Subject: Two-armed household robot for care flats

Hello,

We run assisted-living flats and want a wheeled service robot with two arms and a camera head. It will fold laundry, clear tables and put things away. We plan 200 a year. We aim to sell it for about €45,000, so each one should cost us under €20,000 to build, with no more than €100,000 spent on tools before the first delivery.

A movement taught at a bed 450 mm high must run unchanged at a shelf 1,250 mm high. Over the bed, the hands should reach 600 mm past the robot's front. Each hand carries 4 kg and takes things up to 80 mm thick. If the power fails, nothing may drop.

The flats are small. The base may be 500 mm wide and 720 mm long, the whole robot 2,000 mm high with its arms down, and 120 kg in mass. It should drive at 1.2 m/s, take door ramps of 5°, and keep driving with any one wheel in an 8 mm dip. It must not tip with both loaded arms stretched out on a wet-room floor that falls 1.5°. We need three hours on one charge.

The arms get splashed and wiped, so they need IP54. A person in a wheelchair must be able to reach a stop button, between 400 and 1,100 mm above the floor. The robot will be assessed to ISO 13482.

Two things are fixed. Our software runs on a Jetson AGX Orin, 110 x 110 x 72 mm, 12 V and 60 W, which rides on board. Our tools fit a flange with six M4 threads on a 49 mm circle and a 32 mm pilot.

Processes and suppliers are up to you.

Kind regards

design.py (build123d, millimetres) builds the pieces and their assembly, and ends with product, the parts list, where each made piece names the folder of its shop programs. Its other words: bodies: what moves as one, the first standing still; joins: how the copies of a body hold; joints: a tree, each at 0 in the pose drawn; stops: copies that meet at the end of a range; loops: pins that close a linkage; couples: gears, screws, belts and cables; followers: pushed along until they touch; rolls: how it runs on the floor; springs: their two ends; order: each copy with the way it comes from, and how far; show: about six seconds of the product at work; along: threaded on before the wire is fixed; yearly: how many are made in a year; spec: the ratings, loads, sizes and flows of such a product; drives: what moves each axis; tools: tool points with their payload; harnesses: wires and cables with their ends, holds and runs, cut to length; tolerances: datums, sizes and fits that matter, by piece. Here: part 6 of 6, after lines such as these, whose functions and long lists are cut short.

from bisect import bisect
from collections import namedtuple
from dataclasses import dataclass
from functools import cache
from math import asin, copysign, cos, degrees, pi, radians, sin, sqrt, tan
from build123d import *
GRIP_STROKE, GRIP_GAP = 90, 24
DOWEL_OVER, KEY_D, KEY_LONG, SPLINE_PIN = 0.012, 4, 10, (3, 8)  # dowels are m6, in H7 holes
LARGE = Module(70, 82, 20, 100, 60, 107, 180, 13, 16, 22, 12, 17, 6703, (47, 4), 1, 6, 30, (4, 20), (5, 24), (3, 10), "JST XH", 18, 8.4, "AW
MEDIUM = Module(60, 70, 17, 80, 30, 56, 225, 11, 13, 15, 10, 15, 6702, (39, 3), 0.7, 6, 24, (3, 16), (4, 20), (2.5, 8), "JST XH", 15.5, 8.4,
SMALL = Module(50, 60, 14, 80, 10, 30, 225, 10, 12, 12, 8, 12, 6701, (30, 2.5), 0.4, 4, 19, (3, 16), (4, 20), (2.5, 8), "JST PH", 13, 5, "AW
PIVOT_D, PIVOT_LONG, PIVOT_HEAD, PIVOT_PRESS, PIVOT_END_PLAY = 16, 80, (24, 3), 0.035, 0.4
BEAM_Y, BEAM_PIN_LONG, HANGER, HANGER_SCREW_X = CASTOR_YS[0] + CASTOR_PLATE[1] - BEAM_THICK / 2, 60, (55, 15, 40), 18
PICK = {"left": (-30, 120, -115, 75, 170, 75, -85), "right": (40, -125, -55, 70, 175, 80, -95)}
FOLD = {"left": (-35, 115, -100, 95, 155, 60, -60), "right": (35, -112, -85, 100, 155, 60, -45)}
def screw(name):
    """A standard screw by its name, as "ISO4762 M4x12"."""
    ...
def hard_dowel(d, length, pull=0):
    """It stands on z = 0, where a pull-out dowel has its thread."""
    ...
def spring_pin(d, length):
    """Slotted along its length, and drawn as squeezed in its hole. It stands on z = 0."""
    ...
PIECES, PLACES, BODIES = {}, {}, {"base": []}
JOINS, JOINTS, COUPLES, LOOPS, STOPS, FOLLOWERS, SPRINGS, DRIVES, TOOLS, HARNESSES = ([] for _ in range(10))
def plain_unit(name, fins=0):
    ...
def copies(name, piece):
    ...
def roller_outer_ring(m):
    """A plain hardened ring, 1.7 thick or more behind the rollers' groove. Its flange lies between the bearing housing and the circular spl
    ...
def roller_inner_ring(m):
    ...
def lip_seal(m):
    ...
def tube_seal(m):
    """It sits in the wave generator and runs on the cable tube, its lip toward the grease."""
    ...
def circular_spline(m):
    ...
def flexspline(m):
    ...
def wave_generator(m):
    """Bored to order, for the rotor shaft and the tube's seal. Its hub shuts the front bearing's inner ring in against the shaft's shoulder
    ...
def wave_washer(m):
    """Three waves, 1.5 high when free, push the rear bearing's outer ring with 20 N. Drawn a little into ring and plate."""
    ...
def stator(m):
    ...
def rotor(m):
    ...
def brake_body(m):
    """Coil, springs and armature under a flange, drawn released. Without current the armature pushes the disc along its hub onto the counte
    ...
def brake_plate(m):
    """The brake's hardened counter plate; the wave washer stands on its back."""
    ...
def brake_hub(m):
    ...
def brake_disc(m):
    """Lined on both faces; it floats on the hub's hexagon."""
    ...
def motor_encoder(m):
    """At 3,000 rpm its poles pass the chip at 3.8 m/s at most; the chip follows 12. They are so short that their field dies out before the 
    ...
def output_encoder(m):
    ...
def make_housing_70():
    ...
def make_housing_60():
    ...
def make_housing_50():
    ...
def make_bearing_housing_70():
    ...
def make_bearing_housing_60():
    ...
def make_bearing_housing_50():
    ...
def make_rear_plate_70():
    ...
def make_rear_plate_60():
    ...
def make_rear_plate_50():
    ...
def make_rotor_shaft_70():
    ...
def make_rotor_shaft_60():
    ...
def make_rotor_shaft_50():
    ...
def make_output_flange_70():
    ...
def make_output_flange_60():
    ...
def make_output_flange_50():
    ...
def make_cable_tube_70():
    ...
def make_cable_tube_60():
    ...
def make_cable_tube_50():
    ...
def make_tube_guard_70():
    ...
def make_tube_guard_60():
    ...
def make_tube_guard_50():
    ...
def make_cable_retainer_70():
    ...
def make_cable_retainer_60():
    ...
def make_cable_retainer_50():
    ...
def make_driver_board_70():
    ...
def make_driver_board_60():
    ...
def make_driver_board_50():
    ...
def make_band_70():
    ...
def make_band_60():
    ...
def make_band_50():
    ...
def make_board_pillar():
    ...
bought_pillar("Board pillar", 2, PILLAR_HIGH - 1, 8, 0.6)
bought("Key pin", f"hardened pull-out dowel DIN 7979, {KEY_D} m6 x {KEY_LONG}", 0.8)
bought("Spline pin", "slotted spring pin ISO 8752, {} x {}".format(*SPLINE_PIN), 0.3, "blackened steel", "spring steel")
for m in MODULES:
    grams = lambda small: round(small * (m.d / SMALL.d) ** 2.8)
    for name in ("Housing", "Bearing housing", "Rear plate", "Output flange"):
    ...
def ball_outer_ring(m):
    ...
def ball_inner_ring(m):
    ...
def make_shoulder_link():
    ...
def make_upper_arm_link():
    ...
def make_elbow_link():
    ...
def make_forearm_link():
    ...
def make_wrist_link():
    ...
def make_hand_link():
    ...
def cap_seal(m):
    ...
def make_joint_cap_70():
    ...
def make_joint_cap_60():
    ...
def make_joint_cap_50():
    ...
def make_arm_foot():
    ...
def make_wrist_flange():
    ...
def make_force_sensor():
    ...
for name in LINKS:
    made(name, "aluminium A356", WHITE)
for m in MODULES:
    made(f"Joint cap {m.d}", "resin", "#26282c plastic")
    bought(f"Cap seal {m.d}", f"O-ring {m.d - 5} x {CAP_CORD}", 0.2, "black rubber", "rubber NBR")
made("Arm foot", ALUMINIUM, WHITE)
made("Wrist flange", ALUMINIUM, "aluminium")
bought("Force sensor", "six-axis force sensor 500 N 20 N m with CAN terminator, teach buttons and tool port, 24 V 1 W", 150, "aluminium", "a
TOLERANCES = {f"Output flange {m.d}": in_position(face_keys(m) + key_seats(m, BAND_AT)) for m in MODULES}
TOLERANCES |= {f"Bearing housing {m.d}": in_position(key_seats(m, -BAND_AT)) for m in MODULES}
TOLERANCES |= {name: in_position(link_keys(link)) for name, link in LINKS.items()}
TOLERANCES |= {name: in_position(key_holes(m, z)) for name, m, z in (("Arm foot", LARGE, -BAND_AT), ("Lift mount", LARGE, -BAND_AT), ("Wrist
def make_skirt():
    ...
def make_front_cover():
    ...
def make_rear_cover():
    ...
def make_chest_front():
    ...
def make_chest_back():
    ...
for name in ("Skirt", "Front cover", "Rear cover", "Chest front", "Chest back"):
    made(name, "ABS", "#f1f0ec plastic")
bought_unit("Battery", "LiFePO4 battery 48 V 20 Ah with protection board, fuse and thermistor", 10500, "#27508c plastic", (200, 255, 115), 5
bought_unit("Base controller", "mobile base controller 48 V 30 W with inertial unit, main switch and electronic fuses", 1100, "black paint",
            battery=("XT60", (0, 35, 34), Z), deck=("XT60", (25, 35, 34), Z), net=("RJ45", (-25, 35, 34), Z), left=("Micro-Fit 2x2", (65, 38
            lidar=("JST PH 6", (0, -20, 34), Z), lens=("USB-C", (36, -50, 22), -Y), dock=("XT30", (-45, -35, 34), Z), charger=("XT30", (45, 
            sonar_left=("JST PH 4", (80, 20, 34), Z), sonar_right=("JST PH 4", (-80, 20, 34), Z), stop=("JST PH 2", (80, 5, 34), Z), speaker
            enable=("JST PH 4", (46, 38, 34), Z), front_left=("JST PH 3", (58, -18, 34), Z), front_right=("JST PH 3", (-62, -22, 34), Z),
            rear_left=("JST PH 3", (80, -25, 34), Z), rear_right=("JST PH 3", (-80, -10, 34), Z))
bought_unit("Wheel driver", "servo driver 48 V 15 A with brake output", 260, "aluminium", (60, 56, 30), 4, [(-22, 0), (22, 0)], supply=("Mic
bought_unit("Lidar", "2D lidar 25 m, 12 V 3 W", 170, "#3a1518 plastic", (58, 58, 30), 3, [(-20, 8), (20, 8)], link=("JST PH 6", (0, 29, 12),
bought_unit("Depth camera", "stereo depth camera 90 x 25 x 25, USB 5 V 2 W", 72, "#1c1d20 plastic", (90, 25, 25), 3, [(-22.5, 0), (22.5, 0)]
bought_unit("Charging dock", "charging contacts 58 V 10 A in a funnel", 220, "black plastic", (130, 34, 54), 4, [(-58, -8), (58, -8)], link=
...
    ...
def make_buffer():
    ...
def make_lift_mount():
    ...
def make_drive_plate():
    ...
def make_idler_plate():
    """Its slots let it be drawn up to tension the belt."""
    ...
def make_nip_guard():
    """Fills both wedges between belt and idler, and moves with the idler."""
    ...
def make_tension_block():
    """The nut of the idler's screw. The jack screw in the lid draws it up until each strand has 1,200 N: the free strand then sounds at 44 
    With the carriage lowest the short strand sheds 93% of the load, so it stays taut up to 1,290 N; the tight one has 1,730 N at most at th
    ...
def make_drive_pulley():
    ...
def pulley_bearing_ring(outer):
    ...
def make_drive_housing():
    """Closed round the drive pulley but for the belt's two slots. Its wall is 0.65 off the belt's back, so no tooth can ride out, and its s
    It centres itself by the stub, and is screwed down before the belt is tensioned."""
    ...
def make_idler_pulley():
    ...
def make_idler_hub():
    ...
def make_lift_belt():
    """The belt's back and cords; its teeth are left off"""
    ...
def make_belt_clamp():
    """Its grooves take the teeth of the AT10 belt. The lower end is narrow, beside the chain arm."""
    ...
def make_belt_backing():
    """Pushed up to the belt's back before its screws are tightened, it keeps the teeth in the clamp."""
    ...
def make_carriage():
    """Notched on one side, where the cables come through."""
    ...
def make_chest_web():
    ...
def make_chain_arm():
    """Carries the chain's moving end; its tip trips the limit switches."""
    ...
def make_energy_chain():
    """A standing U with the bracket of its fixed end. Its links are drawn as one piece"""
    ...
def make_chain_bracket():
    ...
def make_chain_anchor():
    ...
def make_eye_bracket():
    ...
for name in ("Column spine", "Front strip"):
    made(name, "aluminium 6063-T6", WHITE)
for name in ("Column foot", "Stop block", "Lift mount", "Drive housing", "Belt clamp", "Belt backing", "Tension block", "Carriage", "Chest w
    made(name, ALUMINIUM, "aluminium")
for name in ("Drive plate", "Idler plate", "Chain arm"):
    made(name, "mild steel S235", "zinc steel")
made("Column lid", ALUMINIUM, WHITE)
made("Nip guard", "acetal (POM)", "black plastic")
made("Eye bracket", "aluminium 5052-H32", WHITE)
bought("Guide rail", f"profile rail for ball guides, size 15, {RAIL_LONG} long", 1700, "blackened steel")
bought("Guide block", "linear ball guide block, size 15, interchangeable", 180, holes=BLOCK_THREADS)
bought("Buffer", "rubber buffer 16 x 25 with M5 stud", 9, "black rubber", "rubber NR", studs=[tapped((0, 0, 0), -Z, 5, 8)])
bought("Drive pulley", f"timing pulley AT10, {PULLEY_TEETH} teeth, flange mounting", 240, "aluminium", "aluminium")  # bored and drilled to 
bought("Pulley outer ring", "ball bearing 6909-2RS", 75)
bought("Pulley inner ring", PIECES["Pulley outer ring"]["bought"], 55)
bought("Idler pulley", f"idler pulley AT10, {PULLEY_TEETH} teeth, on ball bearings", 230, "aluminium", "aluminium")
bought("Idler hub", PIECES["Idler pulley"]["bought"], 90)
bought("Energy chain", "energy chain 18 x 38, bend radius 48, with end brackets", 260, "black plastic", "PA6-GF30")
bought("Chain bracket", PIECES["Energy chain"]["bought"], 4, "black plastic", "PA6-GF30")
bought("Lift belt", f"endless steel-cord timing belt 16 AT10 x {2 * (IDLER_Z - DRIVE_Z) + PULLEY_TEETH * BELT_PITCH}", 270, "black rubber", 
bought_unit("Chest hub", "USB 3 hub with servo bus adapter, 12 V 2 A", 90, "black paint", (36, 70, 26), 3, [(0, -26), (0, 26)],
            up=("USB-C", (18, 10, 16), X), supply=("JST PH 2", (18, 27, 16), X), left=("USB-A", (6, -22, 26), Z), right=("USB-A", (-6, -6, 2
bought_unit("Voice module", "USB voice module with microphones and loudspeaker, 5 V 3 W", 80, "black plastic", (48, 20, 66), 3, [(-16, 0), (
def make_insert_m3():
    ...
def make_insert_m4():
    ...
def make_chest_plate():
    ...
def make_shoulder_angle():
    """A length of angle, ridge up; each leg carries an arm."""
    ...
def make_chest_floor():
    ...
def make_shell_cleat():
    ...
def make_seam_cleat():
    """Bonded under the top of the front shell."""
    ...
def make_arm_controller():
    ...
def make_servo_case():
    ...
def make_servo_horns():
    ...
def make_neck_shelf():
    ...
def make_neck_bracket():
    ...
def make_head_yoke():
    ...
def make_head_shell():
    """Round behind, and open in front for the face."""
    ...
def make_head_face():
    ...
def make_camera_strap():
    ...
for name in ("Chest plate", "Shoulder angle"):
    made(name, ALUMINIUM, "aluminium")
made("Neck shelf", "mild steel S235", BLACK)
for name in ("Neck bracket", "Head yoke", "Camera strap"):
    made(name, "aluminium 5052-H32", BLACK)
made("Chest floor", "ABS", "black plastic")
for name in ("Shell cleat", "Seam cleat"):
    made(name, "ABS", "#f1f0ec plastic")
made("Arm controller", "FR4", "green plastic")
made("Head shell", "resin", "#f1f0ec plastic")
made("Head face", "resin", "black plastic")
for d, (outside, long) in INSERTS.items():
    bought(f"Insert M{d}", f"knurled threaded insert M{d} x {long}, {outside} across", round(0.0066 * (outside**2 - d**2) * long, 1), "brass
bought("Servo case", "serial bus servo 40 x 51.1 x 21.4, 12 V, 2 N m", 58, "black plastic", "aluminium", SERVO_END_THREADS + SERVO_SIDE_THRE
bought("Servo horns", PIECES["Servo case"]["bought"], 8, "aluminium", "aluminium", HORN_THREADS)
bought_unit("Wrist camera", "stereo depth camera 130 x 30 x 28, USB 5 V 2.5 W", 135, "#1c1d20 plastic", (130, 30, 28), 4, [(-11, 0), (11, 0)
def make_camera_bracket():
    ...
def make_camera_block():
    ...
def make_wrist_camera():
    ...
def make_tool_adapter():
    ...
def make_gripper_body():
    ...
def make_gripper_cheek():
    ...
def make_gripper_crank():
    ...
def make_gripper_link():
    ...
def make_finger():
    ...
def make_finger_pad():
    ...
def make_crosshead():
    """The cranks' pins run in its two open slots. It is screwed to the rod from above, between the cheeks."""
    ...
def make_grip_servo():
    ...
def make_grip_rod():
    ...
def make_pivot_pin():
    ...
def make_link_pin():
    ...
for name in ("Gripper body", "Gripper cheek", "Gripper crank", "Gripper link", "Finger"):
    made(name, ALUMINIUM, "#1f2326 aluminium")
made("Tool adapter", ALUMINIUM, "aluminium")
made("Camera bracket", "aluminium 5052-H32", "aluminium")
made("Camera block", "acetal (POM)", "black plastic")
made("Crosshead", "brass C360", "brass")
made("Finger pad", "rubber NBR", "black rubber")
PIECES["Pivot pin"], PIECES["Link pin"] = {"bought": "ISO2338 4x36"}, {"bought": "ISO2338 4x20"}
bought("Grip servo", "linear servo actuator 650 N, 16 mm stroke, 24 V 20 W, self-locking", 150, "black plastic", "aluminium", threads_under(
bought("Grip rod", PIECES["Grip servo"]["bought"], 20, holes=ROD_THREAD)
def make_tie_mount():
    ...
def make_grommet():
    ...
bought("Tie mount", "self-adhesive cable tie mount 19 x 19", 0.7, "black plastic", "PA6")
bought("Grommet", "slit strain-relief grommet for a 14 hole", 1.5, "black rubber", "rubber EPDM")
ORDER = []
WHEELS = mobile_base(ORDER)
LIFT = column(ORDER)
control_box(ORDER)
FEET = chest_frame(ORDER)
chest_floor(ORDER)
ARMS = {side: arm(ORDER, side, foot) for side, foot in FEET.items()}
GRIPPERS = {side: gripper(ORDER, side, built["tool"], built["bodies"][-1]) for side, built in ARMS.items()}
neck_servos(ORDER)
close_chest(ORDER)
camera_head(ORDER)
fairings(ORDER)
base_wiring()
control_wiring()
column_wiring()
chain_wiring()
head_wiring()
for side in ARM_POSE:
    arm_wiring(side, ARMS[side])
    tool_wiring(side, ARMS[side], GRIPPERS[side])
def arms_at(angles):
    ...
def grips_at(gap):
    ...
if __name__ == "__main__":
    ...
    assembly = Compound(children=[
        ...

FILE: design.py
        *copies("Rocker washer", make_rocker_washer()),  # Rocker washer
        *copies("Button screw M8x16", screw("ISO7380 M8x16")),  # Button screw M8x16
        *copies("Castor beam", make_castor_beam()),  # Castor beam
        *copies("Beam pin", hard_dowel(PIVOT_D, BEAM_PIN_LONG)),  # Beam pin
        *copies("Centring spring", make_centring_spring()),  # Centring spring
        *copies("Spring guide", make_spring_guide()),  # Spring guide
        *copies("Beam hanger", make_beam_hanger()),  # Beam hanger
        *copies("Cap screw M6x50", screw("ISO4762 M6x50")),  # Cap screw M6x50
        *copies("Sled stud", make_sled_stud()),  # Sled stud
        *copies("Battery sled", make_battery_sled()),  # Battery sled
        *copies("Battery", plain_unit("Battery")),  # Battery
        *copies("Sunk screw M5x12", screw("ISO10642 M5x12")),  # Sunk screw M5x12
        *copies("Cap screw M6x16", screw("ISO4762 M6x16")),  # Cap screw M6x16
        *copies("Shelf pillar", make_shelf_pillar()),  # Shelf pillar
        *copies("Skirt", make_skirt()),  # Skirt
        *copies("Sonar", make_sonar()),  # Sonar
        *copies("Contact edge", make_contact_edge()),  # Contact edge
        *copies("Corner light", make_corner_light()),  # Corner light
        *copies("Door cleat", make_door_cleat()),  # Door cleat
        *copies("Battery door", make_battery_door()),  # Battery door
        *copies("Button screw M4x16", screw("ISO7380 M4x16")),  # Button screw M4x16
        *copies("Stop button", make_stop_button()),  # Stop button
        *copies("Charging socket", make_charging_socket()),  # Charging socket
        *copies("Button nut", make_button_nut()),  # Button nut
        *copies("Start button", make_start_button()),  # Start button
        *copies("Button screw M4x8", screw("ISO7380 M4x8")),  # Button screw M4x8
        *copies("Deck", make_deck()),  # Deck
        *copies("Column spine", make_column_spine()),  # Column spine
        *copies("Colour camera", plain_unit("Colour camera")),  # Colour camera
        *copies("Cap screw M2.5x8", screw("ISO4762 M2.5x8")),  # Cap screw M2.5x8
        *copies("Limit switch", plain_unit("Limit switch")),  # Limit switch
        *copies("Cap screw M3x10", screw("ISO4762 M3x10")),  # Cap screw M3x10
        *copies("Guide rail", make_guide_rail()),  # Guide rail
        *copies("Lift mount", make_lift_mount()),  # Lift mount
        *copies("Ball outer ring 70", ball_outer_ring(LARGE)),  # Ball outer ring 70
        *copies("Ball inner ring 70", ball_inner_ring(LARGE)),  # Ball inner ring 70
        *copies("Housing 70", make_housing_70()),  # Housing 70
        *copies("Stator 70", stator(LARGE)),  # Stator 70
        *copies("Rotor shaft 70", make_rotor_shaft_70()),  # Rotor shaft 70
        *copies("Rotor 70", rotor(LARGE)),  # Rotor 70
        *copies("Rear plate 70", make_rear_plate_70()),  # Rear plate 70
        *copies("Wave washer 70", wave_washer(LARGE)),  # Wave washer 70
        *copies("Brake plate 70", brake_plate(LARGE)),  # Brake plate 70
        *copies("Brake hub 70", brake_hub(LARGE)),  # Brake hub 70
        *copies("Brake disc 70", brake_disc(LARGE)),  # Brake disc 70
        *copies("Brake body 70", brake_body(LARGE)),  # Brake body 70
        *copies("Board pillar", make_board_pillar()),  # Board pillar
        *copies("Motor encoder 70", motor_encoder(LARGE)),  # Motor encoder 70
        *copies("Wave generator 70", wave_generator(LARGE)),  # Wave generator 70
        *copies("Circular spline 70", circular_spline(LARGE)),  # Circular spline 70
        *copies("Flexspline 70", flexspline(LARGE)),  # Flexspline 70
        *copies("Spline pin", spring_pin(*SPLINE_PIN)),  # Spline pin
        *copies("Roller outer ring 70", roller_outer_ring(LARGE)),  # Roller outer ring 70
        *copies("Roller inner ring 70", roller_inner_ring(LARGE)),  # Roller inner ring 70
        *copies("Bearing housing 70", make_bearing_housing_70()),  # Bearing housing 70
        *copies("Tube seal 70", tube_seal(LARGE)),  # Tube seal 70
        *copies("Cap screw M2.5x30", screw("ISO4762 M2.5x30")),  # Cap screw M2.5x30
        *copies("Lip seal 70", lip_seal(LARGE)),  # Lip seal 70
        *copies("Output flange 70", make_output_flange_70()),  # Output flange 70
        *copies("Cable tube 70", make_cable_tube_70()),  # Cable tube 70
        *copies("Hub pin 5", hard_dowel(*LARGE.hub_pin)),  # Hub pin 5
        *copies("Cap screw M4x20", screw("ISO4762 M4x20")),  # Cap screw M4x20
        *copies("Driver board 70", make_driver_board_70()),  # Driver board 70
        *copies("Cap screw M2x5", screw("ISO4762 M2x5")),  # Cap screw M2x5
        *copies("Cap screw M2x4", screw("ISO4762 M2x4")),  # Cap screw M2x4
        *copies("Cap screw M2x6", screw("ISO4762 M2x6")),  # Cap screw M2x6
        *copies("Output encoder 70", output_encoder(LARGE)),  # Output encoder 70
        *copies("Tube guard 70", make_tube_guard_70()),  # Tube guard 70
        *copies("Cable retainer 70", make_cable_retainer_70()),  # Cable retainer 70
        *copies("Key pin", hard_dowel(KEY_D, KEY_LONG, pull=2)),  # Key pin
        *copies("Sunk screw M3x10", screw("ISO10642 M3x10")),  # Sunk screw M3x10
        *copies("Drive plate", make_drive_plate()),  # Drive plate
        *copies("Cap screw M5x12", screw("ISO4762 M5x12")),  # Cap screw M5x12
        *copies("Drive pulley", make_drive_pulley()),  # Drive pulley
        *copies("Pulley outer ring", pulley_bearing_ring(outer=True)),  # Pulley outer ring
        *copies("Pulley inner ring", pulley_bearing_ring(outer=False)),  # Pulley inner ring
        *copies("Drive housing", make_drive_housing()),  # Drive housing
        *copies("Cap screw M6x35", screw("ISO4762 M6x35")),  # Cap screw M6x35
        *copies("Nip guard", make_nip_guard()),  # Nip guard
        *copies("Sunk screw M4x25", screw("ISO10642 M4x25")),  # Sunk screw M4x25
        *copies("Cap screw M4x12", screw("ISO4762 M4x12")),  # Cap screw M4x12
        *copies("Stop block", make_stop_block()),  # Stop block
        *copies("Cap screw M5x45", screw("ISO4762 M5x45")),  # Cap screw M5x45
        *copies("Buffer", make_buffer()),  # Buffer
        *copies("Carriage", make_carriage()),  # Carriage
        *copies("Guide block", make_guide_block()),  # Guide block
        *copies("Cap screw M4x14", screw("ISO4762 M4x14")),  # Cap screw M4x14
        *copies("Belt backing", make_belt_backing()),  # Belt backing
        *copies("Cap screw M5x20", screw("ISO4762 M5x20")),  # Cap screw M5x20
        *copies("Chain arm", make_chain_arm()),  # Chain arm
        *copies("Cap screw M3x14", screw("ISO4762 M3x14")),  # Cap screw M3x14
        *copies("Energy chain", make_energy_chain()),  # Energy chain
        *copies("Chain bracket", make_chain_bracket()),  # Chain bracket
        *copies("Sunk screw M3x6", screw("ISO10642 M3x6")),  # Sunk screw M3x6
        *copies("Chain anchor", make_chain_anchor()),  # Chain anchor
        *copies("Sunk screw M3x12", screw("ISO10642 M3x12")),  # Sunk screw M3x12
        *copies("Idler plate", make_idler_plate()),  # Idler plate
        *copies("Tension block", make_tension_block()),  # Tension block
        *copies("Idler pulley", make_idler_pulley()),  # Idler pulley
        *copies("Idler hub", make_idler_hub()),  # Idler hub
        *copies("Button screw M10x35", screw("ISO7380 M10x35")),  # Button screw M10x35
        *copies("Lift belt", make_lift_belt()),  # Lift belt
        *copies("Belt clamp", make_belt_clamp()),  # Belt clamp
        *copies("Column foot", make_column_foot()),  # Column foot
        *copies("Sunk screw M8x30", screw("ISO10642 M8x30")),  # Sunk screw M8x30
        *copies("Front strip", make_front_strip()),  # Front strip
        *copies("Column lid", make_column_lid()),  # Column lid
        *copies("Sunk screw M5x20", screw("ISO10642 M5x20")),  # Sunk screw M5x20
        *copies("Sunk screw M6x40", screw("ISO10642 M6x40")),  # Sunk screw M6x40
        *copies("Eye bracket", make_eye_bracket()),  # Eye bracket
        *copies("Cap screw M2.5x6", screw("ISO4762 M2.5x6")),  # Cap screw M2.5x6
        *copies("Cap screw M8x30", screw("ISO4762 M8x30")),  # Cap screw M8x30
        *copies("Tray pillar", make_tray_pillar()),  # Tray pillar
        *copies("Control tray", make_control_tray()),  # Control tray
        *copies("Computer", make_computer()),  # Computer
        *copies("Cap screw M3x6", screw("ISO4762 M3x6")),  # Cap screw M3x6
        *copies("Network switch", plain_unit("Network switch")),  # Network switch
        *copies("Column hub", plain_unit("Column hub")),  # Column hub
        *copies("Shunt regulator", plain_unit("Shunt regulator", fins=5)),  # Shunt regulator
        *copies("Short pillar", make_short_pillar()),  # Short pillar
        *copies("Nut M3", make_nut_m3()),  # Nut M3
        *copies("Power board", make_power_board()),  # Power board
        *copies("Cap screw M5x10", screw("ISO4762 M5x10")),  # Cap screw M5x10
        *copies("Hatch", make_hatch()),  # Hatch
        *copies("Drive converter", plain_unit("Drive converter", fins=17)),  # Drive converter
        *copies("Cap screw M4x8", screw("ISO4762 M4x8")),  # Cap screw M4x8
        *copies("Logic converter", plain_unit("Logic converter", fins=9)),  # Logic converter
        *copies("Chest plate", make_chest_plate()),  # Chest plate
        *copies("Shoulder angle", make_shoulder_angle()),  # Shoulder angle
        *copies("Sunk screw M6x20", screw("ISO10642 M6x20")),  # Sunk screw M6x20
        *copies("Arm controller", make_arm_controller()),  # Arm controller
        *copies("Arm foot", make_arm_foot()),  # Arm foot
        *copies("Cap screw M5x16", screw("ISO4762 M5x16")),  # Cap screw M5x16
        *copies("Chest back", make_chest_back()),  # Chest back
        *copies("Button screw M4x10", screw("ISO7380 M4x10")),  # Button screw M4x10
        *copies("Chest web", make_chest_web()),  # Chest web
        *copies("Cap screw M5x50", screw("ISO4762 M5x50")),  # Cap screw M5x50
        *copies("Chest floor", make_chest_floor()),  # Chest floor
        *copies("Chest hub", plain_unit("Chest hub")),  # Chest hub
        *copies("Voice module", plain_unit("Voice module")),  # Voice module
        *copies("Band 70", make_band_70()),  # Band 70
        *copies("Shoulder link", make_shoulder_link()),  # Shoulder link
        *copies("Upper arm link", make_upper_arm_link()),  # Upper arm link
        *copies("Cap screw M4x10", screw("ISO4762 M4x10")),  # Cap screw M4x10
        *copies("Ball outer ring 60", ball_outer_ring(MEDIUM)),  # Ball outer ring 60
        *copies("Ball inner ring 60", ball_inner_ring(MEDIUM)),  # Ball inner ring 60
        *copies("Housing 60", make_housing_60()),  # Housing 60
        *copies("Stator 60", stator(MEDIUM)),  # Stator 60
        *copies("Rotor shaft 60", make_rotor_shaft_60()),  # Rotor shaft 60
        *copies("Rotor 60", rotor(MEDIUM)),  # Rotor 60
        *copies("Rear plate 60", make_rear_plate_60()),  # Rear plate 60
        *copies("Wave washer 60", wave_washer(MEDIUM)),  # Wave washer 60
        *copies("Brake plate 60", brake_plate(MEDIUM)),  # Brake plate 60
        *copies("Brake hub 60", brake_hub(MEDIUM)),  # Brake hub 60
        *copies("Brake disc 60", brake_disc(MEDIUM)),  # Brake disc 60
        *copies("Brake body 60", brake_body(MEDIUM)),  # Brake body 60
        *copies("Motor encoder 60", motor_encoder(MEDIUM)),  # Motor encoder 60
        *copies("Wave generator 60", wave_generator(MEDIUM)),  # Wave generator 60
        *copies("Circular spline 60", circular_spline(MEDIUM)),  # Circular spline 60
        *copies("Flexspline 60", flexspline(MEDIUM)),  # Flexspline 60
        *copies("Roller outer ring 60", roller_outer_ring(MEDIUM)),  # Roller outer ring 60
        *copies("Roller inner ring 60", roller_inner_ring(MEDIUM)),  # Roller inner ring 60
        *copies("Bearing housing 60", make_bearing_housing_60()),  # Bearing housing 60
        *copies("Tube seal 60", tube_seal(MEDIUM)),  # Tube seal 60
        *copies("Cap screw M2.5x25", screw("ISO4762 M2.5x25")),  # Cap screw M2.5x25
        *copies("Lip seal 60", lip_seal(MEDIUM)),  # Lip seal 60
        *copies("Output flange 60", make_output_flange_60()),  # Output flange 60
        *copies("Cable tube 60", make_cable_tube_60()),  # Cable tube 60
        *copies("Hub pin 4", hard_dowel(*SMALL.hub_pin)),  # Hub pin 4
        *copies("Driver board 60", make_driver_board_60()),  # Driver board 60
        *copies("Output encoder 60", output_encoder(MEDIUM)),  # Output encoder 60
        *copies("Tube guard 60", make_tube_guard_60()),  # Tube guard 60
        *copies("Cable retainer 60", make_cable_retainer_60()),  # Cable retainer 60
        *copies("Sunk screw M2.5x8", screw("ISO10642 M2.5x8")),  # Sunk screw M2.5x8
        *copies("Band 60", make_band_60()),  # Band 60
        *copies("Elbow link", make_elbow_link()),  # Elbow link
        *copies("Joint cap 70", make_joint_cap_70()),  # Joint cap 70
        *copies("Cap seal 70", cap_seal(LARGE)),  # Cap seal 70
        *copies("Forearm link", make_forearm_link()),  # Forearm link
        *copies("Ball outer ring 50", ball_outer_ring(SMALL)),  # Ball outer ring 50
        *copies("Ball inner ring 50", ball_inner_ring(SMALL)),  # Ball inner ring 50
        *copies("Housing 50", make_housing_50()),  # Housing 50
        *copies("Stator 50", stator(SMALL)),  # Stator 50
        *copies("Rotor shaft 50", make_rotor_shaft_50()),  # Rotor shaft 50
        *copies("Rotor 50", rotor(SMALL)),  # Rotor 50
        *copies("Rear plate 50", make_rear_plate_50()),  # Rear plate 50
        *copies("Wave washer 50", wave_washer(SMALL)),  # Wave washer 50
        *copies("Brake plate 50", brake_plate(SMALL)),  # Brake plate 50
        *copies("Brake hub 50", brake_hub(SMALL)),  # Brake hub 50
        *copies("Brake disc 50", brake_disc(SMALL)),  # Brake disc 50
        *copies("Brake body 50", brake_body(SMALL)),  # Brake body 50
        *copies("Motor encoder 50", motor_encoder(SMALL)),  # Motor encoder 50
        *copies("Wave generator 50", wave_generator(SMALL)),  # Wave generator 50
        *copies("Circular spline 50", circular_spline(SMALL)),  # Circular spline 50
        *copies("Flexspline 50", flexspline(SMALL)),  # Flexspline 50
        *copies("Roller outer ring 50", roller_outer_ring(SMALL)),  # Roller outer ring 50
        *copies("Roller inner ring 50", roller_inner_ring(SMALL)),  # Roller inner ring 50
        *copies("Bearing housing 50", make_bearing_housing_50()),  # Bearing housing 50
        *copies("Tube seal 50", tube_seal(SMALL)),  # Tube seal 50
        *copies("Lip seal 50", lip_seal(SMALL)),  # Lip seal 50
        *copies("Output flange 50", make_output_flange_50()),  # Output flange 50
        *copies("Cable tube 50", make_cable_tube_50()),  # Cable tube 50
        *copies("Driver board 50", make_driver_board_50()),  # Driver board 50
        *copies("Output encoder 50", output_encoder(SMALL)),  # Output encoder 50
        *copies("Tube guard 50", make_tube_guard_50()),  # Tube guard 50
        *copies("Cable retainer 50", make_cable_retainer_50()),  # Cable retainer 50
        *copies("Band 50", make_band_50()),  # Band 50
        *copies("Wrist link", make_wrist_link()),  # Wrist link
        *copies("Joint cap 60", make_joint_cap_60()),  # Joint cap 60
        *copies("Cap seal 60", cap_seal(MEDIUM)),  # Cap seal 60
        *copies("Hand link", make_hand_link()),  # Hand link
        *copies("Wrist flange", make_wrist_flange()),  # Wrist flange
        *copies("Joint cap 50", make_joint_cap_50()),  # Joint cap 50
        *copies("Cap seal 50", cap_seal(SMALL)),  # Cap seal 50
        *copies("Force sensor", make_force_sensor()),  # Force sensor
        *copies("Camera bracket", make_camera_bracket()),  # Camera bracket
        *copies("Camera block", make_camera_block()),  # Camera block
        *copies("Wrist camera", make_wrist_camera()),  # Wrist camera
        *copies("Cap screw M4x35", screw("ISO4762 M4x35")),  # Cap screw M4x35
        *copies("Tool adapter", make_tool_adapter()),  # Tool adapter
        *copies("Grip servo", make_grip_servo()),  # Grip servo
        *copies("Grip rod", make_grip_rod()),  # Grip rod
        *copies("Sunk screw M3x20", screw("ISO10642 M3x20")),  # Sunk screw M3x20
        *copies("Gripper body", make_gripper_body()),  # Gripper body
        *copies("Gripper cheek", make_gripper_cheek()),  # Gripper cheek
        *copies("Cap screw M3x12", screw("ISO4762 M3x12")),  # Cap screw M3x12
        *copies("Crosshead", make_crosshead()),  # Crosshead
        *copies("Cap screw M4x25", screw("ISO4762 M4x25")),  # Cap screw M4x25
        *copies("Finger", make_finger()),  # Finger
        *copies("Finger pad", make_finger_pad()),  # Finger pad
        *copies("Gripper crank", make_gripper_crank()),  # Gripper crank
        *copies("Link pin", make_link_pin()),  # Link pin
        *copies("Gripper link", make_gripper_link()),  # Gripper link
        *copies("Pivot pin", make_pivot_pin()),  # Pivot pin
        *copies("Neck shelf", make_neck_shelf()),  # Neck shelf
        *copies("Servo case", make_servo_case()),  # Servo case
        *copies("Servo horns", make_servo_horns()),  # Servo horns
        *copies("Neck bracket", make_neck_bracket()),  # Neck bracket
        *copies("Chest front", make_chest_front()),  # Chest front
        *copies("Shell cleat", make_shell_cleat()),  # Shell cleat
        *copies("Seam cleat", make_seam_cleat()),  # Seam cleat
        *copies("Camera strap", make_camera_strap()),  # Camera strap
        *copies("Head face", make_head_face()),  # Head face
        *copies("Insert M3", make_insert_m3()),  # Insert M3
        *copies("Head shell", make_head_shell()),  # Head shell
        *copies("Insert M4", make_insert_m4()),  # Insert M4
        *copies("Button screw M3x8", screw("ISO7380 M3x8")),  # Button screw M3x8
        *copies("Head yoke", make_head_yoke()),  # Head yoke
        *copies("Cover pillar", make_cover_pillar()),  # Cover pillar
        *copies("Front cover", make_front_cover()),  # Front cover
        *copies("Rear cover", make_rear_cover()),  # Rear cover
        *copies("Cover bracket", make_cover_bracket()),  # Cover bracket
        *copies("Bin", make_bin()),  # Bin
        *copies("Tie mount", make_tie_mount()),  # Tie mount
        *copies("Grommet", make_grommet()),  # Grommet
    ])

product = {
    "name": "Dual-arm lift robot",
    "yearly": 200,

    "pieces": {name: PIECES[name] for name in PLACES},
    "bodies": BODIES,
    "joins": JOINS,
    "joints": JOINTS,
    "stops": STOPS,
    "followers": FOLLOWERS,
    "springs": SPRINGS,
    "loops": LOOPS,
    "couples": COUPLES,
    "drives": DRIVES,
    "tools": TOOLS,
    "tolerances": TOLERANCES,
    # It tips forward at 16 degrees with empty hands held as drawn, at 12 with both loads, and at 5 with both loads at full reach and height.
    # So it drives with its hands drawn in and brakes at 1 m/s2; with them further out the base controller allows 0.15 m/s and 0.3 m/s2, on floors within 1.5 degrees of level.
    # It holds any descent of a ramp to 0.15 m/s, and sends a loaded robot down backwards.
    # The arms' control lets each hand give way at 25 N beyond its load, but not with the brakes shut.
    "rolls": {"along": [0, -1, 0], "wheels": WHEELS},
    # 48 V, 25 A: battery to base controller. It feeds both wheel drivers (5 A each; "wheel motor" carries phases, encoder and brake) and, by "Deck supply", the power board (14.5 A).
    #   Dock, charging socket, lidar, base camera, sonars, contact edge, corner lights, speaker, the base's switch and its stop button each have their own socket on the base controller.
    # Stop loop: the base controller gives 48 V on ENABLE while its own stop button is out. This runs through the stop button on the control box to the coils of two relays,
    #   and back to the base controller, which stops and brakes the wheels without it. It gives ENABLE again only if the relays' mirror contacts show that both have opened.
    # 24 V, 21.8 A: drive converter, behind the two relays in series. Fused 10 A for each arm and 5 A for the lift, 6.3 A on each wrist board and 1.5 A for the tool.
    #   What the motors give back when they brake or lower a load goes by "Shunt" into the shunt regulator, which holds the rail under 28 V.
    #   "Chain" reaches the arm controllers; "bus 0" to "bus 7" pass 24 V and CAN from driver to driver and to the force sensor, "gripper" on to the grip servo; "Lift bus" reaches the lift's driver.
    #   Each driver has its motor's and brake's leads soldered on, and carries both encoder chips. Without 24 V the brakes close. The limit switches go to the lift's driver by "Column".
    #   The bridges bear and measure the peak currents of 19, 12 and 6 A. Wrist and elbow hold 4 kg with a level hand above their rated torque (J6: 18.4 N m, with the load 237 beyond the flange).
    #   Each driver reads the thermistor in its motor's winding and sums the current squared over time: it allows that pose 30 s, and sets the brake and cuts the current after that or at 110 C.
    #   With no limit of time the wrist carries 4 kg with the hand within 30 degrees of plumb, and 1.7 kg level.
    # 12 V, 7 A: logic converter, fused 7.5 A, for the computer; behind a further 3.5 A fuse, network switch, both hubs and the head servos.
    # 5 V: USB, for the cameras and the voice module.
    "harnesses": HARNESSES,
    "order": ORDER,
    "show": [
        {"move": {"roll": 200, "lift": 130, "head tilt": -30, **arms_at(PICK), **grips_at(GRIP_STROKE - 2)}, "seconds": 1.8},
        {"move": {"lift": -330, "head tilt": -5}, "seconds": 1.4},
        {"move": grips_at(2), "seconds": 0.6},
        {"move": {"lift": 0, "head tilt": -42, **arms_at(FOLD)}, "seconds": 1.6},
        {"move": {"roll": 0, "head pan": 45}, "seconds": 1},
    ],
    "spec": {"grams": 93000, "volts": 48, "watts": 300, "run_hours": 3},
}
